# Petrol-electric quadcopter with stabilised camera

**Who and why**
- A utility's own inspection team surveys long power lines and pipelines. Frequent landings for fresh batteries waste its day.
- It needs 60 aircraft a year. This is a premium product: flight time and safe recovery matter more than price.

**Flight**
- Carry 2.5 kg of instruments besides the camera, with full fuel, for at least 90 minutes.
- Weigh less than 25 kg at take-off, the limit for small unmanned aircraft.
- Pull 1.7 times the take-off weight in gusts and turns.
- Supply 2.6 kW at 50 V on board.
- If the engine stops, stay up for three minutes to land.
- Fly at up to 70 km/h, in dry air of 0 to 35 °C.

**Camera**
- See from the horizon to straight down, on any heading, without having to unwind.

**Ground handling**
- Keep 100 mm clear of grass and stones under the camera.
- Take touch-downs of 2 g on two feet first.
- Stow in 950 × 950 × 600 mm with the propellers on.
- One person makes it ready without tools or loose parts.
- Refuel from an ISO 9158 petrol spout, 21 mm across.
- One switch stops engine and rotors. It lies at least 200 mm from any propeller's circle.

**Maker**
- A small machine shop that also trims sheet and assembles.
- It stocks no carbon fibre, and 60 aircraft a year can't repay costly moulds.

**Design reasoning**

## What the aircraft must lift

I budget 13.84 kg with the camera, 3.5 kg of fuel and 2.5 kg of payload: 19.84 kg. I size for 20 kg. At 1.7 times that weight a rotor pulls on average 20 × 9.81 × 1.7 / 4 = 83 N, taken as 85 N. A 2 g landing on two feet puts 196 N on each.

Hover thrust is 49 N a rotor. On a 762 mm propeller the ideal power is 0.32 kW each. With 70 % rotor and 85 % drive efficiency, four take 2.2 kW. Propellers of 610 mm would take 2.7 kW, more than the supply gives.

## Main choices

| Choice | Taken | Rejected, and why |
|---|---|---|
| Peak power | Generator for hover, two packs for peaks | An engine for the 5.0 kW peak is about twice the size, adds some 4 kg, and still leaves nothing when it stops |
| Stowing | Arms fold 135° sideways | Fixed arms take 1.87 × 1.75 m over the propeller circles; plug-off arms are loose parts |
| Fuel | Two tanks on the lower deck, one on either side of a narrow spine | One tank across the deck would cover the autopilot and control board |

The engine hangs inverted at the tail. Packs and camera sit at the nose to counter it. Front arms leave the centre line at 55°, rear arms at 35°. The rear propeller circles pass about 60 mm apart. Each rotor leans 5° about its arm, in the sense that adds to its own yaw torque.

## Two decks and a narrow spine

The decks are 2.5 mm laminate, 48 mm apart. The tank bays leave only 76 mm of upper deck between them. In a full pull the front rotors bend the frame by 170 N × 0.49 m = 83 N m. Less the nose's own inertia, that still presses the upper deck with over 1 kN. A bare strip, 258 mm long, buckles at 0.1 to 0.4 kN. Two milled webs therefore join the decks along the spine.

## Arms that fold without carrying wires across

Booms are octagonal laminate tube, 30 × 38 mm with a 1.2 mm wall. At the outer deck clamp the rear arm sees 85 N × 494 mm = 42 N m. Over 1,340 mm³ that is 31 MPa. A 2 g landing asks more there: 196 N × 256 mm = 50 N m, or 37 MPa.

The fold sees 85 N × 319 mm = 27 N m. A nose enters a socket, and two hand screws with cones draw the seam shut. The lower cone holds 27 N m / 36 mm = 0.75 kN. The hinge pin isn't counted on in flight. Motor current crosses by a blade connector that parts as the arm folds, so no lead flexes there. Three turns of each screw free the arm; a locking insert then holds the screw in its sleeve. After 5.5 turns its thread would leave the insert, so at 3.4 turns the rim of its wing meets the head of a shoulder screw beside it.

## Power, fuel and heat

The engine gives 2.25 N m at 12,000 rpm, or 2.83 kW. At 91 % conversion the bus gets 2.57 kW. In the 5.0 kW peak the bus sags to about 44 V and takes 114 A. The generator gives 52 A of that and the packs about 60 A, through a 100 A fuse.

Each tank holds about 222 cm² × 10.6 cm = 2.35 litres. The left empties into the right, which feeds the engine. The exhaust runs under the lower deck, with a bright aluminium shield between. A fan blows through the space between the decks, past the speed controllers and the bridge's heat sink.

## Axes: needed against given

| Axis | Needs | Has |
|---|---|---|
| Rotor | 1.8 N m in hover, 3.1 at 85 N | 2.4 rated, 4.5 peak; 60 A controller |
| Throttle | 0.026 N m against its return spring | 0.4 N m servo |
| Pan, tilt | About 0.01 N m to reach 120°/s in 0.2 s | 0.1 N m each |

The tilt axis is balanced by a brass weight. A slip ring lets the pan turn endlessly.

## Pieces at 60 a year

| Family | Material | Process and what it asks |
|---|---|---|
| Decks, payload plate | Phenolic laminate | Routed flat, rounded inside corners |
| Booms, legs, rails | Phenolic laminate tube | Sawn, and the booms drilled; one section throughout |
| Clamps, collars, webs, hangers | Aluminium 6061-T6 | Milled from plate |
| Fold halves, generator hub | Aluminium 7075-T6 | Milled; turned and broached |
| Exhaust | Stainless 304 | Laser-cut, bent and welded |
| Tanks | HDPE | Rotomoulded, holes opened afterwards |
| Canopy | ASA | Formed over one raised tool, 4.5° draft |
| Camera shells | PA12 | Sintered, no tool |

Aluminium booms would be about ten times stiffer but 0.36 kg heavier. Laminate also insulates the leads.

Engine, generator winding and magnet bell, motors, propellers, packs, camera, gimbal motors and the electronics except two circuit boards are bought.

## Leads, hoses, assembly and service

Generator leads are clamped close to the winding, and their bends give with the engine's springs. Most cased units have keyed plugs. Fuel passes a tap, a filter and a push-in coupler.

Stubs and legs go on the loaded lower deck, then the upper deck closes the frame. Arms, power plant, tanks, turret, packs and canopy follow; propellers come last. The canopy pulls off four ball studs. A tank then slides out sideways once its cord, hoses and any lead are off. The power plant leaves with its hangers.

## Check against the brief

The model that follows still lacks the changes asked for below. All of them hold up its release, the legs unless the buyer accepts them as they are.

| Target | Verdict |
|---|---|
| 2.5 kg payload, under 25 kg | Mass met by the budget: 19.8 kg. The instruments' own mount: missed; its place beside the camera, and its holes, must be worked out from their sizes. If the rubber mounts tear, four steel wires from the rails catch the plate with camera and instruments. The wires have 4 mm of slack, as the rubber gives 2.5 mm under 3.6 kg at 2 g. The rubber mounts, which hang in tension, are to be tested, and the wires with them |
| 90 minutes | To be tested; 3.5 kg / (2.5 kW × 0.55 kg/kWh) = 2.5 h |
| 1.7 times weight | To be tested; 114 A at 44 V, about 60 A of it from the packs |
| 2.6 kW at 50 V | Just missed: 2.83 kW × 0.91 = 2.57 kW; the engine has no reserve. A stronger one must be chosen, and tested with the generator, which is itself rated at just 2.6 kW; only 0.16 kg is free for it and the other changes together, below the 20 kg I size for |
| Three minutes without engine | To be tested; 200 Wh × 0.8 / 2.3 kW = 4.2 min |
| 70 km/h, 0 to 35 °C | To be tested |
| Camera view | Angles met: 20° above the horizon to 30° past straight down, endless pan. Clear view missed near the horizon, where the four fixed legs cross the picture. Will the buyer turn the aircraft to clear a leg? If not, the legs must swing up in flight, which costs drives and mass |
| 100 mm clearance | Met: 146 mm |
| 2 g landing | To be tested; 51 MPa in the leg, 37 MPa in the arm |
| Stowed size | Met: about 812 × 830 × 534 mm, propellers in line with their arms |
| Ready by hand, no loose parts | No loose parts: met; a stop keeps each of the eight hand screws in its sleeve. The two tank caps come right off to refuel, so each hangs on a cord, whose toggle is wider than the filler neck and stays in the tank. By hand: to be tested; the screws must turn in their locking inserts |
| 21 mm spout | Met: 24 mm bore, of which the cap's cord leaves 22 |
| Stop switch | Met: it earths the magneto and opens the packs' main switch, over 230 mm from both circles on its side |
| Cost | Not costed |
| No carbon fibre, no costly moulds | Carbon fibre: met, only the bought propellers have it. Moulds: not shown; the tanks' mould, the canopy's tool and the mandrel for the octagonal tube must be priced against 60 aircraft a year |

Weak spots, of which the first two stay open until their tests and sums are done, and the last two must be cured:
- The laminate arms bend about 18 mm at 85 N (at 7 GPa). Their vibration needs testing first; aluminium tube of the same section is the fallback, but its 0.36 kg is more than the 0.16 kg left below 20 kg, so the loads would have to be raised with it.
- The left tank empties first, which moves the centre of mass 9 mm sideways. Payload at the nose moves it about 33 mm forward, from about midway between front and rear rotors, which lie 553 mm either way. In a full pull each front rotor then gives 83 N × (1 + 33 / 553) = 88 N, over the 85 N I reckon with: arms, fold and spine must be worked out again for it before release.
- The way to the stop switch passes between two propeller circles only about 340 mm apart. A remote stop must do the switch's work from outside the circles, and be proof against a false stop in flight. The radio reaches the magneto's relay through the autopilot; its way to the packs' main switch, and that proof, have still to be worked out.
- An unlocked arm is no handle: 50 N at the motor puts 16 N m on its hinge. The frame needs two grips, so that nobody lifts the aircraft by its arms. Their place has still to be worked out: where the aircraft balances, the folded front motors leave a hand only about 20 mm beside the tanks.

design.py (build123d, millimetres) builds the pieces and their assembly, and ends with product, the parts list, where each made piece names the folder of its shop programs. Part 1 of 5:

FILE: design.py
"""Petrol-electric quadcopter with four folding arms, two tanks and a camera ball. The nose points to +X."""
import math
from functools import cache

from build123d import *


CLEAR = {2: 2.4, 2.5: 2.9, 3: 3.4, 4: 4.5, 5: 5.5, 6: 6.6}  # clearance holes
PITCH = {2: 0.4, 2.5: 0.45, 3: 0.5, 4: 0.7, 5: 0.8, 6: 1}
SINK = 2.24  # ISO 10642 head over the thread's diameter
SIDES = (-1, 1)
LEAD_IN = 0.5  # chamfer on spigots, sockets and seats

# Frame
ARM_Z = 408  # boom centres above the floor
DECK_GAP, DECK_T, DECK_Y = 48, 2.5, 153
LOWER_Z, UPPER_Z = ARM_Z - DECK_GAP / 2, ARM_Z + DECK_GAP / 2  # the faces that look at each other
BELLY_Z, TOP_Z = LOWER_Z - DECK_T, UPPER_Z + DECK_T
SPINE_Y = 38  # the upper deck between the tanks
WEB_X, WEB_Y, WEB_T, WEB_SKIN, WEB_CHORD, WEB_POST, WEB_POSTS, WEB_WINDOW = 8, 33, 6, 2, 7, 8, (51.5, 136), 30  # the webs that join the decks there
TANK_BAY = (-121, 137)
ENGINE_BAY = (-196, 88)  # front edge and half width of the opening
DECK_TAIL = [(-322, ENGINE_BAY[1]), (-322, 122), (-298, DECK_Y)]
DECK_NOSE = [(170, DECK_Y), (268, 52)]
DECK_WINDOWS, DECK_WINDOW = [(x, side * 96) for x in (-48, 56) for side in SIDES], (72, 70)  # under the tanks
GROMMETS, GROMMET_HOLE = [(-146, side * 130) for side in SIDES], 12
STOP_WAY, COOLER_WAY = (173, 100), (111, 0)  # two more in the lower deck
SPACER_D, SPACER_WAIST, SPACER_HEAD, SPACER_THREAD = 7, 5, 6, 7
SPACERS = [(x, side * y) for x, y in ((-126, 146), (142, 146), (-299, 138), (-312, 102), (258, 34)) for side in SIDES]

# Arms. Along an arm, sizes count from the seam of its fold, but seam, start and clamps from its "root", where its line meets the centre line.
ARM_KINDS = {"front": dict(root=140, sweep=55, seam=286, start=52, clamps=(76, 118)),
             "rear": dict(root=-18, sweep=145, seam=407, start=168, clamps=(178, 228))}
# Corner: kind, side, hand (+1: hinge on the arm's left), blade angle as parked
ARMS = {"front right": ("front", -1, -1, 26), "front left": ("front", 1, 1, -23), "rear left": ("rear", 1, -1, 19), "rear right": ("rear", -1, 1, -52)}
BOOM_W, BOOM_H, BOOM_CHAMFER, BOOM_R, BOOM_WALL = 30, 38, 7, 3, 1.2
REACH, CANT = 319, 5  # seam to rotor axis; the rotor leans about the arm
CLAMP_T, CLAMP_Y, CLAMP_SPLIT, CLAMP_PLAY, CLAMP_CORNER = 8, 19, 0.5, 0.04, 4.5
EAR_Y, EAR_Z, EAR_SCREW_Y, CLAMP_SCREW_Y = 24.5, 5.5, 21.6, 10.5
CLAMP_PIT = (2.5, 3)  # the blind hole in each side of a clamp
RIVET_D, RIVET_HEAD, RIVET_HOLE = 3, 6.3, 3.1  # their heads keep a stub from sliding in its clamps

# Fold
SLEEVE_W, SLEEVE_H, SLEEVE_CHAMFER = 36, 44, 8.5
ROOT_SLEEVE, ARM_SLEEVE, SPIGOT, BOND = 16, 30, 24, 0.1
HINGE_Y, KNUCKLE_R, KNUCKLE_H, TONGUE_H, HINGE_PIN = 23, 4.5, 16, 8.8, 4
PIN_WALL, PIN_CHAMFER, PIN_SLOT = 0.8, 0.75, 0.48  # ISO 8752
LUG_ROOT, LUG_ARM, LUG_CHAMFER, FOLD = 10, 16, 1.8, 135  # folded, the two arms of a side lie side by side along the tank
NOSE_L, NOSE_W, NOSE_H, SOCKET_W, SOCKET_L = 12.5, 20, 30, 28, 13.5
ROOT_WEB, FOLD_WEB, FOLD_ROOM, FORK_GAP, FORK_FLOOR = 6, 8, (24, 32, 9), 9, LUG_ROOT + 0.5
BLADE_HEAD, BLADE_TAIL, BLADE_SEAT = (14, 23, 2.6), (10, 23, 2.6), 5  # the windows of the connector that parts as the arm folds; a phase plug passes them
BLADE_SIZE, BLADE_SLOT, BLADE_PITCH = (7, 5, 1), (6.5, 11.6, 1.06), 7
LINER_WALL, LINER_LIP = 0.5, 0.4  # sleeving in the bores that leads pass
LOCK_U, LOCK_M, LOCK_STUD, LOCK_RELEASE, LOCK_INSERT = 7, 6, 23.5, 3, (7.3, 6)  # release: the turns that free the nose
LOCK_SEAT, LOCK_TIP, LOCK_PILOT, LOCK_ANGLE, LOCK_DRAW = 4.8, 1.6, 2.5, 60, 0.2  # the seat lies inboard of the cone, which so draws the seam shut
LOCK_SLOPE = math.tan(math.radians(LOCK_ANGLE / 2))
LOCK_CONE = round((LOCK_SEAT - LOCK_TIP) / 2 / LOCK_SLOPE, 2)
LOCK_TIP_Z = NOSE_H / 2 - LOCK_CONE + LOCK_DRAW / LOCK_SLOPE
WING_L, WING_T, WING_HUB, WING_H, WING_NECK, WING_RIM = 27, 3.5, 10, 13.5, 7, (13, 1)
LOCK_STOP, LOCK_STOP_U = (4, 5, 7, 2, 5), LOCK_U + 8.8  # a shoulder screw, whose head the wing's rim meets: shoulder and its length, head and its height, thread
LOCK_OPEN = 360 * (SLEEVE_H / 2 + LOCK_STOP[1] - LOCK_TIP_Z - LOCK_STUD + WING_H - WING_RIM[1]) / PITCH[LOCK_M]

# Legs
LEG_U, LEG_CLAMPS, LEG_SPLAY, LEG_D, LEG_WALL = -52, 41, 21, 20, 2
LEG_TOP = (5, -42)  # on the leg's axis between the socket's screws, from the bracket's middle
LEG_PLATE_T, SADDLE_SCREW_Z, SOCKET_SCREWS = 2, -17.5, 21
LEG_PLATE = [(-25, -8.3), (-7, -8.3), (-7, -15), (7, -15), (7, -8.3), (25, -8.3), (25, -33), (19.5, -42), (-7, -52), (-25, -33.5)]
LEG_SLOTS, LEG_SLOT_PITCH, LEG_SLOT_Z = (8, 12, 16, 12, 8), 6.2, -28.5
BLOCK_L, BLOCK_UP, BLOCK_DOWN, BOSS_D, BOSS_DOWN, SLIT, LEG_STOP = 29, 9, 5, 26, 22, 1.2, 2
PINCH_X, PINCH_Z, PINCH_W = -15.6, -16, 10
FOOT_L, FOOT_TOP, FOOT_BOTTOM, FOOT_SOLE, FOOT_R = 27, 24, 28, 5, 3
FOOT_DROP = (FOOT_BOTTOM / 2 - FOOT_R) * math.sin(math.radians(LEG_SPLAY)) + FOOT_R * (1 - math.cos(math.radians(LEG_SPLAY)))
SOLE = round((ARM_Z + LEG_TOP[1] - FOOT_DROP) / math.cos(math.radians(LEG_SPLAY)), 1)  # along the leg
LEG_L = SOLE - FOOT_SOLE + BLOCK_UP - LEG_STOP

# Arm tip, from the rotor axis
TIP_CLAMP_U, COLLAR_U, COLLAR_L, COLLAR_WALL = -55, -22, 14, 3
COLLAR_SCREW_U, COLLAR_SCREW_Z = -31, 7
TIP_PLATE_T, TIP_PLATE_Y = 5, 31
TIP_PLATE = [(-60, 15), (-30, 15), (-4, TIP_PLATE_Y), (16, TIP_PLATE_Y), (30, 13)]
BRACE_U, BRACE_W, BRACE_Z, BRACE_T, BRACE_TAB, BRACE_SCREWS, BRACE_PLAY, SPINE_W = 6, 17, 7, 5, 3, 11, 0.1, 9
POST_U, POST_D = 9, 8
LEAD_Z, LEAD_D, LEAD_PITCH, LEAD_SLOT = 14.9, 3.5, 3.8, (13, 5.8)  # the motor's three leads under the top plate
LEAD_LOOP, LEAD_SPREAD, BULLET = {"front": [(66, -5), (84, 11)], "rear": [(53, 3), (57, 26)]}, 1.5, (4.6, 14)  # a bullet passes the slot
MOTOR_Z = DECK_GAP / 2 + TIP_PLATE_T
MOTOR_D, MOTOR_PCD, BELL_Z, BELL_H, MOTOR_H = 87, 35, 3.5, 16.5, 27
BELL_VENTS, BELL_VENT = 24, (6, 1.6)
PROP_D, PROP_HUB, PROP_PCD, PROP_BORE, DISC_D, DISC_T = 762, 7, 23, 10, 35, 3
# Blade sections: radius, leading edge, trailing edge, height of the leading edge, pitch angle, thickness
BLADE = [(8, 16, -16, 3.5, 0, 6), (20, 16, -17, 3.5, 1, 6), (34, 17, -20, 5, 8, 6.2), (55, 20, -28, 5.5, 17, 6.2), (85, 25, -40, 6, 22, 6), (120, 28, -44, 6, 19, 5.6), (170, 28, -41, 6, 15.5, 5),
         (220, 25, -35, 6, 12.5, 4.2), (270, 21, -28, 6, 10.5, 3.4), (320, 15, -21, 5.5, 9, 2.6), (360, 9, -16, 5, 8, 1.8), (PROP_D / 2, 0, -13, 4.5, 7, 1.2)]

# Tanks
TANK_Y, TANK_WALL, TANK_EDGE, TANK_TOP = (41, DECK_Y), 3, 7, 480
TANK_SIDE = [(-141, TANK_TOP, 9), (-141, 441, 9), (-119, 437, 4), (-113, 394, 14), (-92, LOWER_Z, 20), (96, LOWER_Z, 30), (122, 391, 18), (135, 425, 60), (135, TANK_TOP, 27)]  # x, z, radius
NECK, NECK_D, NECK_HOLE, NECK_BORE, NECK_H, NECK_PITCH = (-110, 117), 34, 29, 24, 13, 2  # the bore takes the 21 mm spout of ISO 9158
CAP_D, CAP_H, CAP_TOP, CAP_FLUTES, CAP_FLUTE, CAP_SEAL, CAP_SQUEEZE, CAP_VENT = 42, 16, 2.5, 12, (8, 1), 1.5, 0.25, 5
CAP_RING = (26, 2.5, 0.4)
CAP_Z = NECK_H + CAP_SEAL - CAP_SQUEEZE + CAP_TOP - CAP_H  # over the tank's top
CAP_BOSS, CAP_STEM, CAP_CORD = (5.5, 11, 6), (2.4, 6), (2, 34, -25)  # a ring under the cap's top: radii and height; the hole in it for the cord's stem; the cord, and its toggle's length and height
# The left tank breathes, and empties into the top of the sealed right one; that feeds the engine, and runs dry last
OUTLET, INLET, TANK_PORT, FITTING_D, BARB = (58, 461), (84, 461), (-15, 62), 14, (3.8, 2.5, 7)  # y and z in the rear face, x and y in the top
PICK_UP, PICK_UP_SIZE, PROBE_D = (-20, 97), (10, 16), 6  # on the tank's floor
PICK_UP_Z = LOWER_Z + TANK_WALL + 0.15 + PICK_UP_SIZE[0] / 2  # a rotomoulded floor comes out a little over the wall's mean
TANK_PAD, BAY_TRIM, BAY_TRIM_Y = (220, 10), (64, 1.5, 2.4, 0.8), 80  # foam and rubber keep a tank off the upper deck's edges
CORD_D, BUTTON, BUTTON_D, BUTTON_NECK, BUTTON_L = 4, (4, 141), 15, 6, (5, 8)

# Canopy rows: x, half width, height at the edge, shoulder radius, height of the crown, height and half width of the ridge
CANOPY_T, CANOPY_Z, CANOPY_DRAFT, SKIRT_Z, BROW_Z = 1.6, 376, 4.5, 387, 487
CANOPY = [(-191, 52, 478, 6, 479, 0, 18), (-184, 68, 489, 7, 490, 0, 19), (-176, 78, 495.5, 8, 496.5, 0, 20), (-160, 85, 500, 11, 502, 0, 20), (-125, 88, 502, 15, 506, 0, 22), (-70, 88, 508, 18, 513, 0, 24),
          (0, 88, 514, 20, 519, 3, 36), (55, 92, 517, 20, 522, 5, 44), (95, 110, 515, 20, 523, 6, 46), (118, 135, 512, 17, 524, 7.5, 46), (138, 154, 509, 14, 525, 8, 46),
          (175, 155, 506, 14, 522, 5, 42), (200, 132, 501, 16, 515, 1.5, 34), (230, 103, 493, 18, 502, 0, 28), (255, 78, 477, 20, 484, 0, 22), (272, 61, 454, 20, 460, 0, 18), (288, 44, 414, 17, 418, 0, 14)]
CANOPY_ENDS = (-186, 284)  # the tail at the brow and the flat nose at the skirt
CANOPY_RIM = [(CANOPY[0][0] - 20, BROW_Z, 0), (139, BROW_Z, 30), (144, 432, 80), (156, SKIRT_Z, 14), (203, SKIRT_Z, 8), (203, 436, 15), (237, 436, 15), (237, SKIRT_Z, 8), (CANOPY[-1][0], SKIRT_Z, 0)]
TRIM_D, TRIM_DROP = 4.5, 1.8
POSTS, POST_T, POST_FEET, CATCH, STUD_BALL = {"rear": -114, "front": 129}, 13, 48, (10, 2.5, 11.5), (6, 7)

# Power plant, from the crankshaft's middle; the crankshaft lies along Y
CRANK = (-256, 0, 388)
ISOLATORS, ISOLATOR_D, ISOLATOR_H = [(x, side * 105) for x in (-281, -213) for side in SIDES], 27, 20.5
ENGINE_PLATE, ENGINE_PLATE_T = [(-320, 38), (-292, 122), (-178, 122), (-171, 78)], 4
PLATE_Z = TOP_Z + ISOLATOR_H
HANGER_T, HANGER_TOP, FAN_Y, CASE_Y, FAN_BOLT, CASE_BOLT, GRILLE_R = 6, PLATE_Z - CRANK[2], -65, 25, 35, 17, 43
HANGER_SCREWS = [*[(side * FAN_BOLT, FAN_Y - HANGER_T / 2) for side in SIDES], *[(x, CASE_Y + HANGER_T / 2) for x in (-2, 12)]]
BORE, STROKE, ROD_L, BARREL = 38, 28, 52, (-36, -100)  # 31.8 cm3
CRANK_D, PTO_D, PTO, KEY, KEY_FLOOR, KEY_PLAY = 12, 10, (47, 67), (3, 12, 57), 3.6, 0.04  # a taper of 1 in 10 with a DIN 6885 key: width, length, place
STATOR_Y, STATOR_PCD, STATOR_FLANGE, HUB_FLANGE, HUB_PCD, HUB_PILOT, HUB_START, HUB_END, HUB_SIZES = CASE_Y + HANGER_T, 38, 4.6, (60, 66), 30, 18, 48, 72, (24, 38)
HUB_TAPER, KEY_WAY = PTO[1] + 1 - HUB_START, KEY_FLOOR + KEY[0] + 0.2
HUB_BORES = [CRANK_D - (CRANK_D - PTO_D) * (y - PTO[0]) / (PTO[1] - PTO[0]) for y in (HUB_START, HUB_START + HUB_TAPER)]
CASE_PILOT, PILOT_PLAY = (28, 10), 0.04  # the crankcase's boss centres hanger and stator
BELL_END, IMPELLER_D, IMPELLER_H, IMPELLER_T, IMPELLER_HUB, VANES = 3.5, 84, 10, 2, 40, 8
HANGER_EDGE, PHASE_D, PHASE_Z, PHASE_PITCH, COMB = 31, 4, 4, 5, (8, 32, 24)  # the generator's leads, clamped to the hanger's front edge
INTAKE, INTAKE_DROOP, CARB_AT, FILTER_AT = (-38, -58), 15, 36, 108
CARB = (INTAKE[0] - CARB_AT * math.cos(math.radians(INTAKE_DROOP)), INTAKE[1] - CARB_AT * math.sin(math.radians(INTAKE_DROOP)))
LINK_L, LINK_D, LINK_BALL, LINK_EYE, LINK_OFFSET, LEVER, LEVER_Y = 55, 2.5, 5.5, (8, 3), 3.6, 16, (21, 23)
THROTTLE, SHUT_ANGLE, THROAT = 75, 15, 14  # the butterfly shuts 15 degrees off square to the throat, and is wide open at the other end of the servo's range
RETURN_COIL, RETURN_WIRE, RETURN_TURNS, RETURN_Y, RETURN_LEG = 4.5, 0.7, 6, (14.6, 19.8), 10
LINK_Y = LEVER_Y[0] - LINK_OFFSET
SERVO = (CARB[0], CARB[1] + LINK_L)
SERVO_CASE, SERVO_MID, SERVO_HOLES = (20, 40.4), 10.1, [(x, z) for x in (-5, 5) for z in (-24.75, 24.75)]  # standard servo bay
SERVO_GROMMET, SERVO_EAR_T = (4.2, 6.4, 2), 2.5  # neck, flange, and the flange's thickness
SERVO_EAR = STATOR_Y + SERVO_GROMMET[2]
PORT, GASKET_T, FLANGE_T, FLANGE_BOLT = (42, -56), 1, 4, 20
PIPE_D, PIPE_WALL, PIPE_BEND, PIPE_RUN, PIPE_BACK, WRAP = 19, 1, 34, 86, 30, (7, 1.5, 80)
CAN_D, CAN_WALL, CAN_L, CAN_END, CAN_GAP, TAIL_D, TAIL_WALL, TAIL_L, TAIL_AT = 40, 0.8, 76, 1, 6, 12, 1, 32, 14
STAY_T, STAY_R, STAY_Z = 2, 4.5, (-33, -22)  # the silencer's far end reaches to a foot of the generator hanger
CAN_X = PORT[0] + GASKET_T + PIPE_RUN - CAN_GAP - CAN_END
STAY_X, STAY_Y = CAN_X - CAN_L - STAY_T, CASE_Y + HANGER_T / 2
SHIELD, SHIELD_T, SHIELD_GAP, SHIELD_POSTS = [(-204, -26), (-66, -26), (-66, 126), (-204, 126)], 1, 15, [(-186, -14), (-186, 70), (-100, 0), (-100, 116)]
SHIELD_NOTCH, SHIELD_NOTCH_Y = (8, 40), STAY_Y + 10  # depth and width: room for the stay and its screws as the engine rocks on its isolators

# Payload rails and camera turret; the turret's sizes count from the middle of the ball
RAIL_D, RAIL_WALL, RAIL_Y, RAIL_Z, RAIL_X = 12, 1, 60, 345, (-33, 262)
RING_T, RING_D, RING_STEM, RING_EAR, RING_EAR_H, RING_SCREW, RING_SLIT = 7, 17, 9, 14, 10, 11, 2.2
HANGERS, CARRIERS = [(x, side * RAIL_Y) for x in (4, 250) for side in SIDES], [(x, side * RAIL_Y) for x in (158, 238) for side in SIDES]
PAYLOAD_X, PAYLOAD_Y, PAYLOAD_Z = (118, 276), 68, 317
DAMPER_D, DAMPER_WAIST, DAMPER_H, DAMPER_STUD, DAMPER_HOLE = 8, 6, 10, 5.5, 4  # between the carriers and the payload plate
SLINGS, SLING = [(x, side * RAIL_Y) for x in (167, 229) for side in SIDES], (1.5, 4, (5, 4))  # wires that catch the plate if the rubber tears: thickness, slack, end stop
BALL, BALL_R, SHELL_T, FLAT_X, LOOK_UP, TILT = (199, 0, 212), 66, 2.5, 60, 18, (-2, 138)
BAR_L, BAR_W, BAR_H, BAR_SCREW_X, BAR_TOP_X, BAR_SCREW_Z = 96, 8, 10, 41, 28, 99
BASE_L, BASE_W, BASE_Z, BASE_CEILING = 112, 92, (93, 104.5), 101
DRUM_Z, DRUM_CONE, DRUM_T, DRUM_GAP = (58, 91), (52, 47), 2, 2
PAN_MOTOR, PAN_PCD, PAN_FLANGE, SHAFT_D, SHAFT_BORE, SHAFT_NECK, SHAFT_END = (46, 22), 30, (76, 79), 12, 6, 10, 44  # inside the turret
PAN_HUB, PAN_LOCK_Z, PAN_FLAT, SLIP_FLANGE = (20, 68.5), 72, (4, 1), 2.4
YOKE_W, YOKE_Z, YOKE_Y, YOKE_END, YOKE_HOLES = 20, (51, 57), (36.5, 41.5), -13, (10, 23)
TILT_MOTOR, TILT_PCD, YOKE_PCD, IDLER, IDLER_SEAT = (42, 16), 24, 16, (4, 13, 5), 12.99
CRADLE_Y, CRADLE_X, CRADLE_H, CRADLE_T = 20.5, (-16, FLAT_X - SHELL_T), 34, 4
CRADLE_TAIL, CRADLE_HOLE, WEIGHT_R, WEIGHT_H, WEIGHT_T, WEIGHT_LIFT, WEIGHT_SCREWS = -35, (33, 22), 43, 44, 12, 4, [(-28, -10), (-28, 10)]  # balances the ball about its tilt axis
CAMERA_X, GYRO, GYRO_Y, GYRO_SCREWS = (-14, 44), (5, 18, 30), 7, 16
BALL_PLUG, BALL_PLUG_FLANGE, SLOT_SEAL = (7, 6, 1), (10, 2), (18, 1.5, 11)  # the keyed nose on the pan shaft; a seal's width, thickness and degrees left for the shaft
WINDOW_D, WINDOW_T, WINDOW_PCD, CAMERA_SCREWS = 28, 2, 40, [(30, -9), (30, 9)]
SHELL_SCREW = (-12, -55)

# Electrics
SINK_X, SINK_L, SINK_W, SINK_H, SINK_BASE, SINK_LEG, SINK_FINS, SINK_FIN, SINK_SCREWS = -169, 44, 76, 27, 5, 7, 9, 1.5, 28
BRIDGE, BRIDGE_FLANGE, BRIDGE_SCREWS = (44, 68, 18), 5, 57
COOLER_X, COOLER, COOLER_BORE, COOLER_SCREWS = 55, (40, 28), 37.4, 32  # blows up into the tunnel, past the controllers and through the heat sink
ESCS, ESC, ESC_SCREWS = [(x, side * 22) for x in (-88, 104) for side in SIDES], (66.5, 18.7, 38.5), 50
BOARD_T, BOARD_R, BOARD_LIFT, BOARD_EDGE = 1.6, 3, 6, 4.5
POWER_BOARD, POWER_X, CONTROL_BOARD, CONTROL_X = (80, 64), 8, (66, 58), 22
PILOT_X, TRAY, BUFFERS, BUFFER_H = -62, (68, 58), (58, 48), 10
CONVERTERS, MAST_X, MAST_PEG = {"flight": 72, "payload": 205}, 96, (5, 3)
KILL_X, KILL_Z, KILL_HOLE, BRACKET, BRACKET_T, BRACKET_SCREWS = -45, 14.5, 6.2, (26, 20, 25), 2, [(side * 8, 11) for side in SIDES]  # half way between the left rotors, 235 from both discs
MAIN_SWITCH, MAIN_CASE = (160, 128), (40, 24, 32)
PACK, PACKS_X, PACK_PAD, STRAP_Y, STRAP_W, STRAP_T = (50, 140, 44), (165, 217), (80, 2), 18, 16, 1.5
FUSE, FUSE_HOLDER, PACK_GROMMETS = (163, 126), (50, 20, 22), [(148, 100), (PACKS_X[0], 101)]
CORD_HOLES, CORD_EYE = (-102, 60), 24
RADIO, VIDEO_LINK, VIDEO_CASE, WHIP_Y, WHIP_Z, AERIAL = (195, -63), (135, 0), (26, 84, 36), -72, 328, (30, 342)
PLUG_SIZES = {"Plug": (4, 5.5, 6, 4), "Micro plug": (2.5, 4, 5, 3), "Phase plug": (21, 8, 12, 6), "Supply plug": (8, 15.5, 12, 6), "Pack plug": (21, 10, 22, 8), "Generator plug": (10, 24, 16, 7)}
PLUG_GRIP, PACK_PINS, GENERATOR_PINS = 0.04, 11, 7
# Sockets of the cased units, from the middle of their floor: place, the side from which the plug goes in, the plug if it is not the usual one, and its turn
SOCKETS = {"Autopilot": {"control": (25, 0, 11, "+X"), **{f"rotor {k}": (25, y, 11, "+X") for k, y in enumerate((-7, 7, -14, 14))},
                         "supply": (10, -12, 18, "+Z"), "backup": (10, 12, 18, "+Z"), "receiver": (10, 0, 18, "+Z"), "radio": (0, -6, 18, "+Z"), "turret": (0, 6, 18, "+Z")},
           "Converter": {"bus": (4, -10, 14, "+Z"), "control": (-5, 0, 14, "+Z"), "pilot": (-5, -16, 14, "+Z"), "load": (4, 10, 14, "+Z")},
           "Video link": {"supply": (13, -9, 24, "+X"), "pilot": (13, 6, 24, "+X"), "camera": (13, 14, 7, "+X"), "pan": (13, 0, 7, "+X")}, "Radio": {"pilot": (-8, 14, 9, "+Y")},
           "Speed controller": {"phases": (ESC[0] / 2, 0, DECK_GAP / 2, "+X", "Phase plug"), "bus": (-ESC[0] / 2, 0, 22, "-X", "Supply plug"), "pilot": (-ESC[0] / 2, 0, 34, "-X")},
           "Rectifier": {"generator": (-BRIDGE[0] / 2, -7, 9, "-X", "Generator plug"), "bus": (BRIDGE[0] / 2, 0, 9, "+X", "Pack plug", 90), "control": (BRIDGE[0] / 2, 16, 14.5, "+X")},
           "Main switch": {"stop": (STOP_WAY[0] - MAIN_SWITCH[0], -MAIN_CASE[1] / 2, 14, "-Y"), "current": (-3, -MAIN_CASE[1] / 2, 26, "-Y")},
           "Battery pack": {"bus": (0, PACK[1] / 2, PACK[2] / 2, "+Y", "Pack plug"), "heat": (0, -5, PACK[2], "+Z")},
           "Gyro board": {"camera": (0, 0, GYRO[2] / 2, "+Z", "Micro plug")}, "Tilt stator": {"drive": (TILT_MOTOR[0] / 2, 0, -2.75, "+X", "Micro plug")}}
MID_WAY, NOSE_WAY, BELLY_WAY, LONG_WAY, SHORT_WAY = -21, 114, 160, (12, 46), (14, 28)  # cable ways through the decks
BUS_PAD, ESC_PAD, AUX_PAD = (31, 5), (24, 18, 26), (8, 10)  # on the power board; a controller has a plus and a minus pad
PLUGS = {"pilot": (-28, 0), "bridge": (-28, 13), "level": (-28, -13), "supply": (28, 0), "current": (28, 12), "packs": (28, -12), "throttle": (-12, 24), "ignition": (-12, -24)}  # on the control board
HOSE_D, TAP, TAP_ARM, TAP_PLUG = 5, (-163, -22, 446), 11, 5
FUEL_END, FUEL_FALL, FILTER_L, COUPLER_L = (-328, -20, 430), 46, 24, 24  # where the fuel line hangs down behind the engine plate
FUEL_PLACE = Pos(FUEL_END) * Rot(0, -90 - FUEL_FALL, 0)


def along_x(x):
    return Plane.YZ.offset(x)


def along_y(y):
    """Sketches in X and Z; extrudes towards -Y."""
    return Plane.XZ.offset(-y)


def both_sides(half):
    return half + [(p[0], -p[1], *p[2:]) for p in reversed(half) if p[1]]


def rounded(corners, radius=0):
    """A face through corners (x, y) or (x, y, radius)."""
    with BuildSketch(mode=Mode.PRIVATE) as outline:
        with BuildLine():
            Polyline(*[c[:2] for c in corners], close=True)
        make_face()
        for c in corners:
            if r := c[2] if len(c) > 2 else radius:
                fillet(outline.vertices().sort_by_distance((*c[:2], 0))[0], r)
    face = outline.sketch.face()
    return face if face.normal_at().Z > 0 else -face


def octagon(w, h, chamfer_size, radius=0):
    return rounded(both_sides([(w / 2, h / 2 - chamfer_size), (w / 2 - chamfer_size, h / 2), (chamfer_size - w / 2, h / 2), (-w / 2, h / 2 - chamfer_size)]), radius)


def boom_section(grow=0.0):
    return octagon(BOOM_W + 2 * grow, BOOM_H + 2 * grow, BOOM_CHAMFER + grow * (2 - math.sqrt(2)), BOOM_R + grow)


def ring(radius, count, start=0):
    return [(radius * math.cos(a := math.radians(start + 360 * k / count)), radius * math.sin(a)) for k in range(count)]


def facing(point, normal):
    return Location(Plane(point, z_dir=normal))


UP, DOWN = (Align.CENTER, Align.CENTER, Align.MIN), (Align.CENTER, Align.CENTER, Align.MAX)


def bore(d, depth):
    Cylinder(d / 2, depth, align=DOWN, mode=Mode.SUBTRACT)


def tapped(m, depth):
    """A blind thread, with the tap drill's hole below it."""
    bore(m, depth)
    bore(m - PITCH[m], depth + 2 * PITCH[m])


def countersunk(m, depth):
    bore(CLEAR[m], depth)
    Cone(CLEAR[m] / 2, SINK * m / 2, (SINK * m - CLEAR[m]) / 2, align=DOWN, mode=Mode.SUBTRACT)


def seat(d, depth):
    """A fitted bore with a lead-in at its mouth."""
    bore(d, depth)
    Cone(d / 2, d / 2 + LEAD_IN, LEAD_IN, align=DOWN, mode=Mode.SUBTRACT)


def grid(length, width, x=0, y=0):
    return [(x + i * length / 2, y + j * width / 2) for i in SIDES for j in SIDES]


def board_holes(size, x=0):
    return grid(size[0] - 2 * BOARD_EDGE, size[1] - 2 * BOARD_EDGE, x)


def arm_place(kind, side):
    """The seam of an arm's fold; X points along the arm."""
    arm = ARM_KINDS[kind]
    return Pos(arm["root"], 0, ARM_Z) * Rot(0, 0, side * arm["sweep"]) * Pos(arm["seam"], 0, 0)


def turned(profile):
    """A solid of revolution about Z from (radius, z) corners."""
    with BuildPart(mode=Mode.PRIVATE) as body:
        with BuildSketch(Plane.XZ):
            add(rounded(profile))
        revolve(axis=Axis.Z)
    return body.part


def cord(points, d, radius):
    with BuildPart(mode=Mode.PRIVATE) as line:
        with BuildLine() as way:
            FilletPolyline(*points, radius=radius)
        with BuildSketch(Plane(points[0], z_dir=Vector(points[1]) - Vector(points[0]))):
            Circle(d / 2)
        sweep(path=way.wire())
    return line.part


def between(rows, x):
    """The row at x, on curves that pass through the given rows and never overshoot them."""
    k = max(i for i in range(len(rows) - 1) if i == 0 or rows[i][0] <= x)
    rate = lambda i: [(v - u) / (rows[i + 1][0] - rows[i][0]) for u, v in zip(rows[i], rows[i + 1])]
    slope = lambda i: rate(min(i, len(rows) - 2)) if i in (0, len(rows) - 1) else [2 * p * q / (p + q) if p * q > 0 else 0 for p, q in zip(rate(i - 1), rate(i))]
    h = rows[k + 1][0] - rows[k][0]
    t = (x - rows[k][0]) / h
    return [(1 + 2 * t) * (1 - t) ** 2 * a + t * (1 - t) ** 2 * h * p + t * t * (3 - 2 * t) * b + t * t * (t - 1) * h * q for a, b, p, q in zip(rows[k], rows[k + 1], slope(k), slope(k + 1))]


# ---- Canopy

def canopy_nodes(x):
    """Half a section, from the skirt to the crown: each node's place and direction."""
    _, w, edge, r, crown, ridge, foot = between(CANOPY, x)
    lean = math.tan(math.radians(CANOPY_DRAFT))
    roof = lambda y, lift=0: (Vector(x, y, crown + lift - (crown - edge) * (y / w) ** 2), Vector(0, -1, 2 * (crown - edge) * y / w ** 2).normalized())
    wall = lambda z: (Vector(x, w + (edge - r - z) * lean, z), Vector(0, -lean, 1).normalized())
    (a, u), (b, v) = wall(edge - r), roof(w - r)
    shoulder = ((a + b) / 2 + (u - v) * 0.14 * (b - a).length, (u + v).normalized())
    return [wall(CANOPY_Z), (a, u), shoulder, (b, v), roof(foot), roof(0.65 * foot, 0.85 * ridge), roof(0, ridge)]


def canopy_wall(x, z):
    """How far the middle of the side wall stands from the centre line."""
    skirt, shoulder = (p for p, _ in canopy_nodes(x)[:2])
    return shoulder.Y + (skirt.Y - shoulder.Y) * (shoulder.Z - z) / (shoulder.Z - skirt.Z) - CANOPY_T / 2


def canopy_section(x, inset):
    """The inner section keeps the wall's thickness from the outer sections on either side of it."""
    near = [(canopy_nodes(x + inset * math.sin(a)), inset * math.cos(a)) for a in map(math.radians, range(-80, 81, 8))]
    nodes = []
    for k, (p, way) in enumerate(canopy_nodes(x)):
        out = Vector(0, way.Z, -way.Y)
        nodes.append((p + out * min((others[k][0] - p).dot(out) - depth for others, depth in near), way))
    nodes[0] = (nodes[0][0] + nodes[0][1] * ((CANOPY_Z - bool(inset) - nodes[0][0].Z) / nodes[0][1].Z), nodes[0][1])
    nodes += [(Vector(x, -p.Y, p.Z), Vector(0, way.Y, -way.Z)) for p, way in nodes[-2::-1]]
    spans = [Edge.make_bezier(a, a + u * 0.34 * (b - a).length, b - v * 0.34 * (b - a).length, b) for (a, u), (b, v) in zip(nodes, nodes[1:])]
    return Wire([*spans, Edge.make_line(nodes[-1][0], nodes[0][0])])


@cache
def canopy_body(inset=0.0, rows=65):
    first, last = CANOPY[0][0], CANOPY[-1][0]
    lean = math.tan(math.radians(CANOPY_DRAFT))
    with BuildPart(mode=Mode.PRIVATE) as body:
        add(Solid.make_loft([canopy_section(first + (last - first) * (t - 0.12 * math.sin(2 * math.pi * t)), inset) for t in (k / (rows - 1) for k in range(rows))]))
        split(bisect_by=Plane((CANOPY_ENDS[1] - inset, 0, SKIRT_Z), z_dir=(-1, 0, -lean)))
    return body.part


def canopy_cutaway():
    """All that is trimmed off, seen from the side: the tank openings and the notches for the front arms."""
    return rounded(CANOPY_RIM + [(CANOPY_RIM[-1][0], CANOPY_Z - 10, 0), (CANOPY_RIM[0][0], CANOPY_Z - 10, 0)])


def make_canopy():
    with BuildPart() as canopy:
        add(canopy_body())
        add(canopy_body(CANOPY_T), mode=Mode.SUBTRACT)
        with BuildSketch(Plane.XZ):
            add(canopy_cutaway())
        extrude(amount=2 * DECK_Y, both=True, mode=Mode.SUBTRACT)
    return canopy.part


def make_edge_trim():
    """The rubber bead on the canopy's rim."""
    rim = canopy_cutaway().outer_wire().offset_2d(-TRIM_DROP)
    start, end = (rim.param_at_point(rim.closest_points(Vertex(x, z, 0))[0]) for x, z in ((CANOPY_ENDS[0] + 10, BROW_Z), (CANOPY_ENDS[1] - 8, SKIRT_Z)))
    run = max(((end - start) % 1, (end - start) % 1 - 1), key=lambda r: (rim @ ((start + r / 2) % 1)).Y)
    half = []
    for k in range(101):
        x, z, _ = rim @ ((start + run * k / 100) % 1)
        half.append((x, canopy_wall(x, z), z))
    tail = [(CANOPY_ENDS[0] + ahead, y, BROW_Z - TRIM_DROP) for ahead, y in ((1, 0.5), (1, 30), (1.5, 54), (3, 64), (6, 72))]
    nose = [(CANOPY_ENDS[1] - CANOPY_T / 2, y, SKIRT_Z - TRIM_DROP) for y in (46, 36, 22, 8)]
    way = []
    for a, b in zip(points := [Vector(p) for p in tail + half + nose], points[1:] + [None]):
        if not way or b is None or (a - way[-1]).get_angle(b - a) > 3:
            way.append(a)
    way, across, rings = [Vector(p) for p in both_sides([tuple(p) for p in way])], Vector(0, 0, 1), []
    for before, point, after in zip(way[:1] + way, way, way[1:] + way[-1:]):
        ahead = sum(step.normalized() for step in (point - before, after - point) if step.length).normalized()
        across = (across - ahead * across.dot(ahead)).normalized()
        rings.append(Edge.make_circle(TRIM_D / 2, Plane(point, x_dir=across, z_dir=ahead)))
    skin = [Face.make_surface_from_curves(a, b) for a, b in zip(rings, rings[1:])]
    with BuildPart() as trim:
        add(Solid(Shell([*skin, Face(Wire([rings[0]])), Face(Wire([rings[-1]]))])))
    return trim.part


def make_canopy_post(x):
    """Bonded under the roof; rubber sockets in its feet snap over ball studs on the upper deck"""
    with BuildPart() as post:
        with BuildSketch(along_x(x)):
            with Locations((0, TOP_Z)):
                Rectangle(POST_FEET + POST_T, 120, align=(Align.CENTER, Align.MIN))
            with Locations((0, TOP_Z - 6)):
                RectangleRounded(POST_FEET - POST_T, between(CANOPY, x)[4] - TOP_Z - 4, 5, align=(Align.CENTER, Align.MIN), mode=Mode.SUBTRACT)
        extrude(amount=POST_T / 2, both=True)
        add(canopy_body(CANOPY_T).moved(Pos(0, 0, -BOND)), mode=Mode.INTERSECT)
        with Locations(*[facing((x, side * POST_FEET / 2, TOP_Z), (0, 0, -1)) for side in SIDES]):
            bore(CATCH[0] + 2 * BOND, CATCH[2])
    return post.part


def make_canopy_post_rear():
    return make_canopy_post(POSTS["rear"])


def make_canopy_post_front():
    return make_canopy_post(POSTS["front"])


def make_ball_stud():
    d, z = STUD_BALL
    with BuildPart() as stud:
        with BuildSketch():
            RegularPolygon(3.5, 6, major_radius=False)
        extrude(amount=2)
        Cylinder(d / 2 - 1, z, align=UP)
        Cylinder(1.5, 7.5, align=DOWN)
        with Locations((0, 0, z)):
            Sphere(d / 2)
    return stud.part


def make_stud_socket():
    (d, low, top), (ball, z) = CATCH, STUD_BALL
    with BuildPart() as socket:
        add(turned([(ball / 2 + 0.5, low), (d / 2, low), (d / 2, top), (1, top), (1, z), (ball / 2 - 0.6, z), (ball / 2 - 0.6, low + 1.8)]))
        with Locations((0, 0, z)):
            Sphere(ball / 2, mode=Mode.SUBTRACT)
    return socket.part


# ---- Tanks

def tank_body(inset=0.0):
    with BuildPart(mode=Mode.PRIVATE) as body:
        with BuildSketch(along_y(TANK_Y[1] - inset)):
            add(rounded(TANK_SIDE))
            if inset:
                offset(amount=-inset)
        extrude(amount=TANK_Y[1] - TANK_Y[0] - 2 * inset)
        ends = body.faces().sort_by(Axis.Y)
        fillet(ends[0].edges() + ends[-1].edges(), TANK_EDGE - inset)
    return body.part


def make_tank_left():
    with BuildPart() as tank:
        add(tank_body())
        add(tank_body(TANK_WALL), mode=Mode.SUBTRACT)
        with Locations((*NECK, TANK_TOP)):
            bore(NECK_HOLE, 2 * TANK_WALL)
        with Locations(facing((TANK_SIDE[0][0], *OUTLET), (-1, 0, 0)), (*TANK_PORT, TANK_TOP)):
            bore(FITTING_D, 2 * TANK_WALL)
    return tank.part


def make_tank_right():
    with BuildPart() as tank:
        add(mirror(make_tank_left(), Plane.XZ, mode=Mode.PRIVATE))
        with Locations(facing((TANK_SIDE[0][0], -INLET[0], INLET[1]), (-1, 0, 0))):
            bore(FITTING_D, 2 * TANK_WALL)
    return tank.part


def make_filler_neck():
    """Spin-welded into the tank's top; its thread is M34 x 2"""
    r, spigot = NECK_D / 2, NECK_HOLE / 2 - 0.05
    return turned([(NECK_BORE / 2, -TANK_WALL), (spigot, -TANK_WALL), (spigot, 0), (r, 0), (r, NECK_H - 1.3), (r - 1.3, NECK_H), (NECK_BORE / 2 + 1, NECK_H), (NECK_BORE / 2, NECK_H - 1)])


def make_tank_cap():
    with BuildPart() as cap:
        Cylinder(CAP_D / 2, CAP_H, align=UP)
        chamfer(cap.edges().filter_by(GeomType.CIRCLE).sort_by(Axis.Z)[-1], 1)
        with Locations(*ring(CAP_D / 2 + CAP_FLUTE[0] / 2 - CAP_FLUTE[1], CAP_FLUTES)):
            Cylinder(CAP_FLUTE[0] / 2, CAP_H, align=UP, mode=Mode.SUBTRACT)
        Cylinder(NECK_D / 2, CAP_H - CAP_TOP, align=UP, mode=Mode.SUBTRACT)
        inner, outer, height = CAP_BOSS
        with Locations((0, 0, CAP_H - CAP_TOP)):
            Cylinder(outer, height, align=DOWN)
            Cylinder(inner, height, align=DOWN, mode=Mode.SUBTRACT)
        with Locations(facing(((inner + outer) / 2, 0, CAP_H - CAP_TOP - height), (0, 0, -1))):
            bore(*CAP_STEM)
        Hole(CAP_VENT / 2)
        with BuildSketch(Plane.XY.offset(CAP_H)):
            Circle(CAP_RING[0] / 2 + CAP_RING[1])
            Circle(CAP_RING[0] / 2, mode=Mode.SUBTRACT)
        extrude(amount=-CAP_RING[2], mode=Mode.SUBTRACT)
    return cap.part


def make_cap_cord():
    """Hangs from the cap into the tank. Its toggle can't leave by the neck, and its coil lets the cap hang aside"""
    (d, toggle, low), (stem, depth), at, mouth = CAP_CORD, CAP_STEM, sum(CAP_BOSS[:2]) / 2, CAP_H - CAP_TOP - CAP_BOSS[2]
    rise = mouth - 1.5 - low
    with BuildPart() as tie:
        with BuildLine() as coil:
            Helix(rise, rise, at, center=(0, 0, low))
        with BuildSketch(Plane(coil.line @ 0, z_dir=coil.line % 0)):
            Circle(d / 2)
        sweep(path=coil.line, is_frenet=True)
        with Locations((at, 0, mouth - 4)):
            Cylinder(stem / 2, depth + 3.5, align=UP)
        with Locations((at, 0, low)):  # its middle hangs on the cord, so that both ends reach past the neck's bore
            Cylinder(stem / 2, toggle, rotation=(0, 90, 0))
    return tie.part


def make_cap_seal():
    with BuildPart() as seal:
        Cylinder(NECK_D / 2 + 0.05, CAP_SEAL, align=UP)
        Hole(NECK_BORE / 2)
    return seal.part


def make_cap_vent():
    """Hangs from the cap's top. It lets vapour out at 0.1 bar, and no air in"""
    r = CAP_VENT / 2 + 0.3
    return turned([(0, 0.7), (r, 0.7), (r + 0.4, 0), (r, 0), (r, -CAP_TOP), (r + 2, -CAP_TOP), (r + 2, -CAP_TOP - 1.2), (1.5, -CAP_TOP - 1.2), (0.6, -CAP_TOP - 6), (0, -CAP_TOP - 6)])


def make_pick_up():
    """Lies along X; it passes the outlet's hole with its hose on"""
    flats, length = PICK_UP_SIZE
    with BuildPart() as strainer:
        with BuildSketch(Plane.YZ):
            RegularPolygon(flats / 2, 6, major_radius=False)
        extrude(amount=length / 2, both=True)
        with Locations(facing((-length / 2, 0, 0), (-1, 0, 0))):
            Cylinder(BARB[0] / 2, BARB[2], align=UP)
    return strainer.part


def tank_grommet():
    """The outline of a fitting's rubber, from its lead-in behind the wall to its flange."""
    r = FITTING_D / 2 + 0.35
    return [(r - 1.5, -TANK_WALL - 3), (r + 0.4, -TANK_WALL - 1), (r + 0.4, -TANK_WALL - 0.3), (r, -TANK_WALL - 0.3), (r, 0), (r + 1.6, 0), (r + 1.6, 2)]


def make_tank_outlet():
    """A barb on either side; the pick-up's hose is pushed on before it goes into the tank"""
    (outer, inner, length), rubber = BARB, tank_grommet()
    low, high = rubber[0][1], rubber[-1][1]
    return turned([(inner / 2, low - length), (outer / 2, low - length), (outer / 2, low), *rubber, (outer / 2, high), (outer / 2, high + length), (inner / 2, high + length)])


def make_air_valve():
    """Lets air into the left tank, and no fuel out"""
    return turned([(0, -TANK_WALL - 3), *tank_grommet(), (5, 2), (5, 5, 1), (0, 5)])


def make_probe_grommet():
    return turned([(PROBE_D / 2, -TANK_WALL - 3), *tank_grommet(), (PROBE_D / 2, 2)])


def make_level_probe():
    """Stands in the right tank to just above its floor"""
    end = LOWER_Z + TANK_WALL + 3 - TANK_TOP
    return turned([(0, end), (PROBE_D / 2, end, 1), (PROBE_D / 2, 2), (8, 2), (8, 8, 1.5), (0, 8)])


def make_tank_pad():
    with BuildPart() as pad:
        Box(TANK_PAD[0], TANK_Y[0] - WEB_Y - WEB_T / 2, TANK_PAD[1], align=(Align.CENTER, Align.MIN, Align.MAX))
    return pad.part


def make_bay_trim():
    """A channel over a deck's edge; the deck lies on +X."""
    length, nose, lip, wall = BAY_TRIM
    with BuildPart() as trim:
        with BuildSketch(Plane.XZ):
            add(rounded([(-nose, -wall, 1), (lip, -wall), (lip, 0), (0, 0), (0, DECK_T), (lip, DECK_T), (lip, DECK_T + wall), (-nose, DECK_T + wall, 1)]))
        extrude(amount=length / 2, both=True)
    return trim.part


def make_fuel_tap():
    """Its barbs lie along Y, and its foot stands on the upper deck."""
    with BuildPart() as tap:
        Cylinder(BARB[0] / 2, 2 * TAP_ARM, rotation=(90, 0, 0))
        with Locations((0, 0, 5)):
            Cylinder(4.5, TAP[2] - TOP_Z + 5, align=DOWN)
            bore(TAP_PLUG + 0.04, 8)
        with Locations(facing((0, 0, TOP_Z - TAP[2]), (0, 0, -1))):
            bore(3, 7)
        Cylinder(BARB[1] / 2, 2 * TAP_ARM, rotation=(90, 0, 0), mode=Mode.SUBTRACT)
    return tap.part


def make_tap_lever():
    """With the tap's plug. It lies along the hose while the tap is open."""
    with BuildPart() as lever:
        with BuildSketch(Plane.XY.offset(5.05)):
            SlotCenterPoint((0, 6), (0, 0), 4)
            Circle(4)
        extrude(amount=4)
        with Locations((0, 0, 5.05)):
            Cylinder(TAP_PLUG / 2, 8, align=DOWN)
        Cylinder(BARB[1] / 2, 2 * TAP_PLUG, rotation=(90, 0, 0), mode=Mode.SUBTRACT)
    return lever.part


def make_fuel_filter():
    return turned([(1.25, -5), (2, -5), (2, 2), (6, 4), (6, 9), (5, 9), (5, FILTER_L - 5), (2.5, FILTER_L - 2), (2.5, FILTER_L), (1.25, FILTER_L)])


def make_fuel_coupler():
    return turned([(1.25, 3), (4.6, 3), (4.6, COUPLER_L - 3), (1.25, COUPLER_L - 3)])


def make_coupler_collet():
    return turned([(1.25, 0), (4.4, 0, 0.5), (4.4, 3), (1.25, 3)])


def make_shock_cord(side):
    """From a knot under the upper deck over the tank, round the button and back. It is cut to 0.6 of this way, and pulls about 35 N."""
    out, top, low, eye = DECK_Y + CORD_D / 2, TANK_TOP + CORD_D / 2, BELLY_Z - CORD_D / 2 - 0.3, CORD_EYE
    rear, front = CORD_HOLES
    over = lambda knot, edge, foot, hook: [(knot, eye, UPPER_Z - 4), (knot, eye, top - 8), (knot, eye + 8, top), (edge - (edge - knot) / 30, out - 5, top), (edge, out, top - 5), (foot, out, low + 3),
                                           (foot + (hook - foot) / 8, out - 3, low), (hook, BUTTON[1] - 5, low)]
    way = over(rear, -56, -21, BUTTON[0] - 5) + over(front, 38, 20, BUTTON[0] + 5)[::-1]
    with BuildPart() as shock_cord:
        add(cord([(x, side * y, z) for x, y, z in way], CORD_D, 4))
        with Locations(*[(x, side * eye, UPPER_Z - 3.4) for x in CORD_HOLES]):
            Sphere(4)
    return shock_cord.part


def make_cord_button():
    with BuildPart() as button:
        add(turned([(0, 0), (BUTTON_NECK / 2, 0), (BUTTON_NECK / 2, -BUTTON_L[0]), (BUTTON_D / 2, -BUTTON_L[0]), (BUTTON_D / 2, 1 - BUTTON_L[1]), (BUTTON_D / 2 - 1, -BUTTON_L[1]), (0, -BUTTON_L[1])]))
        Hole(1.5)
    return button.part


# ---- Propellers

def blade_section(radius, lead, trail, height, pitch, thick, hand):
    chord, turn = lead - trail, math.radians(pitch)
    at = lambda s, lift: Vector(radius, hand * (lead - s * chord), height - s * chord * math.tan(turn) + lift)
    stations = (0, 0.04, 0.15, 0.35, 0.6, 0.85, 1)
    half = lambda s: 0.25 + (thick - 0.5) * 1.3 * math.sqrt(s) * (1 - s)
    camber = lambda s: chord * 0.14 * s * (1 - s) * min(pitch / 10, 1)
    upper, lower = ([at(s, camber(s) + way * half(s)) for s in stations] for way in (1, -1))
    spline = lambda points: Edge.make_spline(points, parameters=[0, 0.07, 0.19, 0.38, 0.62, 0.86, 1])
    return Wire([spline(upper), Edge.make_line(upper[-1], lower[-1]), spline(lower), Edge.make_line(lower[0], upper[0])])


def make_propeller(hand):
    """hand +1 turns anticlockwise, seen from above."""
    radii = [BLADE[0][0] + (PROP_D / 2 - BLADE[0][0]) * k / 30 for k in range(31)]
    blade = Solid.make_loft([blade_section(*between(BLADE, r), hand) for r in radii])
    with BuildPart() as propeller:
        Cylinder(19, PROP_HUB, rotation=(0, 0, 90), align=(Align.CENTER, Align.CENTER, Align.MIN))
        add(blade)
        add(blade, rotation=(0, 0, 180))
        Hole(PROP_BORE / 2 + 0.02)
        with Locations(*ring(PROP_PCD / 2, 4, 45)):
            Hole(1.6)
    return propeller.part

# ---- Decks

def clamp_screws():
    """Where the decks are screwed to the boom clamps."""
    return [tuple((arm_place(kind, side) * Pos(s - arm["seam"], way * CLAMP_SCREW_Y, 0)).position)[:2] for kind, arm in ARM_KINDS.items() for side in SIDES for s in arm["clamps"] for way in SIDES]


SINK_HOLES, COOLER_HOLES = grid(SINK_SCREWS, SINK_W - SINK_LEG, SINK_X), grid(COOLER_SCREWS, COOLER_SCREWS, COOLER_X)
BRACKET_HOLES = [(KILL_X + x, DECK_Y - y) for x, y in BRACKET_SCREWS]
ESC_HOLES = [(x + way * ESC_SCREWS / 2, y) for x, y in ESCS for way in SIDES]
POST_HOLES = [(x, side * POST_FEET / 2) for x in POSTS.values() for side in SIDES]
BUTTONS = [(BUTTON[0], side * BUTTON[1]) for side in SIDES]
WEB_FEET = [side * u for u in WEB_POSTS for side in SIDES]
WEB_HEADS = [*WEB_FEET, 0, *[side * round(sum(WEB_POSTS) / 2) for side in SIDES]]
LOWER_WEB_HOLES, UPPER_WEB_HOLES = ([(WEB_X + u, side * WEB_Y) for u in row for side in SIDES] for row in (WEB_FEET, WEB_HEADS))
STRAP_SLOTS = [(x, side * STRAP_Y) for x in (PACKS_X[0] - PACK[0] / 2 - STRAP_T / 2, PACKS_X[1] + PACK[0] / 2 + STRAP_T / 2) for side in SIDES]


def deck_outline(waist=()):
    return rounded(both_sides([(*ENGINE_BAY, 12), *DECK_TAIL, *waist, *DECK_NOSE]), 5)


def make_lower_deck():
    with BuildPart() as deck:
        with BuildSketch():
            add(deck_outline())
            with Locations(*DECK_WINDOWS):
                RectangleRounded(*DECK_WINDOW, 12, mode=Mode.SUBTRACT)
            with Locations((COOLER_X, 0)):
                Circle(COOLER_BORE / 2, mode=Mode.SUBTRACT)
            with Locations((BELLY_WAY, 0)):
                RectangleRounded(*SHORT_WAY, 4, mode=Mode.SUBTRACT)
            with Locations(*GROMMETS, STOP_WAY, COOLER_WAY):
                Circle(GROMMET_HOLE / 2, mode=Mode.SUBTRACT)
        extrude(amount=DECK_T)
        with Locations(*clamp_screws(), *SPACERS, *LOWER_WEB_HOLES, *ESC_HOLES, *SINK_HOLES, *board_holes(POWER_BOARD, POWER_X), *floor_holes("Main switch", *MAIN_SWITCH),
                       *floor_holes("Converter", CONVERTERS["payload"], 0)):
            Hole(CLEAR[3] / 2)
        with Locations(*[(x, y, DECK_T) for x, y in HANGERS + BUTTONS + SHIELD_POSTS + COOLER_HOLES + BRACKET_HOLES]):
            countersunk(3, DECK_T)
    return deck.part


def make_upper_deck():
    with BuildPart() as deck:
        with BuildSketch():
            add(deck_outline([(TANK_BAY[0], DECK_Y, 3), (TANK_BAY[0], SPINE_Y, 3), (TANK_BAY[1], SPINE_Y, 3), (TANK_BAY[1], DECK_Y, 3)]))
            for x, way in ((MID_WAY, LONG_WAY), (NOSE_WAY, SHORT_WAY)):
                with Locations((x, 0)):
                    RectangleRounded(*way, 4, mode=Mode.SUBTRACT)
            with Locations(*PACK_GROMMETS):
                Circle(GROMMET_HOLE / 2, mode=Mode.SUBTRACT)
            with Locations(*STRAP_SLOTS):
                SlotOverall(STRAP_W + 0.5, 4.5, rotation=90, mode=Mode.SUBTRACT)
        extrude(amount=DECK_T)
        with Locations(*[(x, y, DECK_T) for x, y in clamp_screws() + SPACERS + UPPER_WEB_HOLES]):
            countersunk(3, DECK_T)
        with Locations(*board_holes(CONTROL_BOARD, CONTROL_X), *grid(*BUFFERS, PILOT_X), *floor_holes("Satellite receiver", MAST_X, 0), (MAST_X + MAST_PEG[0], 0), TAP[:2], *POST_HOLES,
                       *floor_holes("Converter", CONVERTERS["flight"], 0), *floor_holes("Fuse holder", *FUSE)):
            Hole(CLEAR[3] / 2)
        with Locations(*ISOLATORS, *[(x, side * CORD_EYE) for x in CORD_HOLES for side in SIDES]):
            Hole(CLEAR[4] / 2)
    return deck.part


def make_deck_spacer():
    head, waist, slope = SPACER_D / 2, SPACER_WAIST / 2, (SPACER_D - SPACER_WAIST)
    with BuildPart() as spacer:
        add(turned([(0, 0), (head, 0), (head, SPACER_HEAD), (waist, SPACER_HEAD + slope), (waist, DECK_GAP - SPACER_HEAD - slope), (head, DECK_GAP - SPACER_HEAD), (head, DECK_GAP), (0, DECK_GAP)]))
        with Locations((0, 0, DECK_GAP), facing((0, 0, 0), (0, 0, -1))):
            tapped(3, SPACER_THREAD)
    return spacer.part


def make_spine_web():
    """Keeps the narrow upper deck from buckling under the 1100 N of a 1.7 g pull. Its pockets, on -Y, clear the controllers and the power board"""
    posts = sorted(WEB_FEET)
    with BuildPart() as web:
        Box(2 * posts[-1] + WEB_POST, WEB_T, DECK_GAP, align=UP)
        for left, right in zip(posts, posts[1:]):
            middle, span = (left + right) / 2, right - left - WEB_POST
            with BuildSketch(along_y(WEB_T / 2 - WEB_SKIN)):
                with Locations((middle, DECK_GAP - WEB_CHORD)):
                    RectangleRounded(span, DECK_GAP + WEB_CHORD, 4.5, align=(Align.CENTER, Align.MAX))
            extrude(amount=WEB_T, mode=Mode.SUBTRACT)
            with Locations(*on_y([(middle + side * span / 4, (DECK_GAP - WEB_CHORD) / 2 + 1) for side in SIDES], 0, 1)):
                Hole(WEB_WINDOW / 2)
        with Locations(*[(u, 0, DECK_GAP) for u in WEB_HEADS], *[facing((u, 0, 0), (0, 0, -1)) for u in WEB_FEET]):
            tapped(3, WEB_CHORD)
    return web.part


def make_grommet():
    r = GROMMET_HOLE / 2
    return turned([(r - 1.5, -1.5), (r + 2.5, -1.5, 1), (r + 2.5, 0), (r, 0), (r, DECK_T), (r + 2.5, DECK_T), (r + 2.5, DECK_T + 1.5, 1), (r - 1.5, DECK_T + 1.5)])


def make_way_grommet(length, width):
    with BuildPart() as grommet:
        for z, height, grow in ((-1, 1, 1.2), (0, DECK_T, 0), (DECK_T, 1, 1.2)):
            with BuildSketch(Plane.XY.offset(z)):
                RectangleRounded(length + 2 * grow, width + 2 * grow, 4 + grow)
                RectangleRounded(length - 2, width - 2, 3, mode=Mode.SUBTRACT)
            extrude(amount=height)
    return grommet.part


# ---- Booms and their clamps

def make_boom(length, holes, d):
    """The holes pass both side walls."""
    with BuildPart() as boom:
        with BuildSketch(Plane.YZ):
            add(boom_section())
            add(boom_section(-BOOM_WALL), mode=Mode.SUBTRACT)
        extrude(amount=length)
        with Locations(*on_y(holes, 0, 1)):
            Hole(d / 2)
    return boom.part


def stub_rivets(kind):
    """From the stub's inner end; each head stands against a clamp."""
    arm = ARM_KINDS[kind]
    return [(s - arm["start"] - way * (CLAMP_T + RIVET_HEAD + 0.1) / 2, 0) for s, way in zip(arm["clamps"], SIDES)]


def make_stub(kind):
    return make_boom(ARM_KINDS[kind]["seam"] - ROOT_SLEEVE - ARM_KINDS[kind]["start"], stub_rivets(kind), RIVET_HOLE)


def make_front_stub():
    return make_stub("front")


def make_rear_stub():
    return make_stub("rear")


OUTER_BOOM = REACH + COLLAR_U - COLLAR_WALL - ARM_SLEEVE


def make_outer_boom():
    return make_boom(OUTER_BOOM, [(COLLAR_SCREW_U + REACH - ARM_SLEEVE, side * COLLAR_SCREW_Z) for side in SIDES], 3.1)


def make_rivet():
    """As set in a boom's wall."""
    r, back = RIVET_D / 2, -BOOM_WALL
    return turned([(1, back - 3), (r + 0.1, back - 3), (r + 0.65, back - 1.2), (r + 0.5, back), (r, back), (r, 0), (RIVET_HEAD / 2, 0), (RIVET_HEAD / 2, 0.45), (2, 1.1), (1, 1.3)])


def clamp_blank(corner):
    """One ear is tapped and the other drilled clear, so that two alike make a pair."""
    top = DECK_GAP / 2
    half = [(CLAMP_SPLIT, EAR_Y), (EAR_Z, EAR_Y, 1), (EAR_Z, CLAMP_Y), (top - corner, CLAMP_Y, 1), (top, CLAMP_Y - corner, 1)]
    with BuildPart(mode=Mode.PRIVATE) as blank:
        with BuildSketch(Plane.YZ):
            add(rounded([(y, z, *r) for z, y, *r in both_sides(half)]))
            add(boom_section(CLAMP_PLAY), mode=Mode.SUBTRACT)
        extrude(amount=CLAMP_T / 2, both=True)
        with Locations((0, EAR_SCREW_Y, EAR_Z)):
            bore(CLEAR[2.5], EAR_Z)
        with Locations((0, -EAR_SCREW_Y, EAR_Z)):
            bore(2.5, EAR_Z)
    return blank.part


def make_clamp_half():
    with BuildPart() as clamp:
        add(clamp_blank(CLAMP_CORNER))
        with Locations(*[(0, side * CLAMP_SCREW_Y, DECK_GAP / 2) for side in SIDES]):
            bore(3, DECK_GAP / 2)
        with Locations(*[facing((0, side * CLAMP_Y, -SADDLE_SCREW_Z), (0, side, 0)) for side in SIDES]):
            bore(*CLAMP_PIT)
    return clamp.part


def make_leg_saddle():
    with BuildPart() as saddle:
        add(clamp_blank(1.5))
        with Locations(*[facing((0, side * CLAMP_Y, -SADDLE_SCREW_Z), (0, side, 0)) for side in SIDES]):
            tapped(3, 5.5)
    return saddle.part


# ---- Fold

def lugs(length):
    """One on either side of the sleeve, for the length given. That on +Y is the hinge, and is round about the pin."""
    crest = HINGE_Y + KNUCKLE_R
    with BuildPart(mode=Mode.PRIVATE) as pair:
        with BuildSketch():
            with Locations((0, HINGE_Y)):
                Circle(KNUCKLE_R)
            for side in SIDES:
                foot = side * (SLEEVE_W / 2 - 1)
                add(rounded([(0, foot), (length, foot), (length, side * crest, 2), (0, side * crest)]))
        extrude(amount=KNUCKLE_H / 2, both=True)
        with BuildSketch(Plane.YZ):
            with Locations(*grid(2 * crest, KNUCKLE_H)):
                RegularPolygon(LUG_CHAMFER, 4)
        extrude(amount=2 * LUG_ARM, both=True, mode=Mode.SUBTRACT)
    return pair.part


def blade_body(head, tail, less=0.0):
    """Half of the fold's connector, or its window; it runs along X from its face."""
    with BuildPart(mode=Mode.PRIVATE) as body:
        for (width, height, radius), length in ((BLADE_HEAD, head), (BLADE_TAIL, head + tail)):
            with BuildSketch(Plane.YZ):
                RectangleRounded(width - 2 * less, height - 2 * less, radius - less)
            extrude(amount=length)
    return body.part


NOSE_FACE, SOCKET_FLOOR = Pos(NOSE_L, 0, 0) * Rot(0, 0, 180), Pos(SOCKET_L, 0, 0)
BLADES = [(0, 0, k * BLADE_PITCH) for k in (-1, 0, 1)]
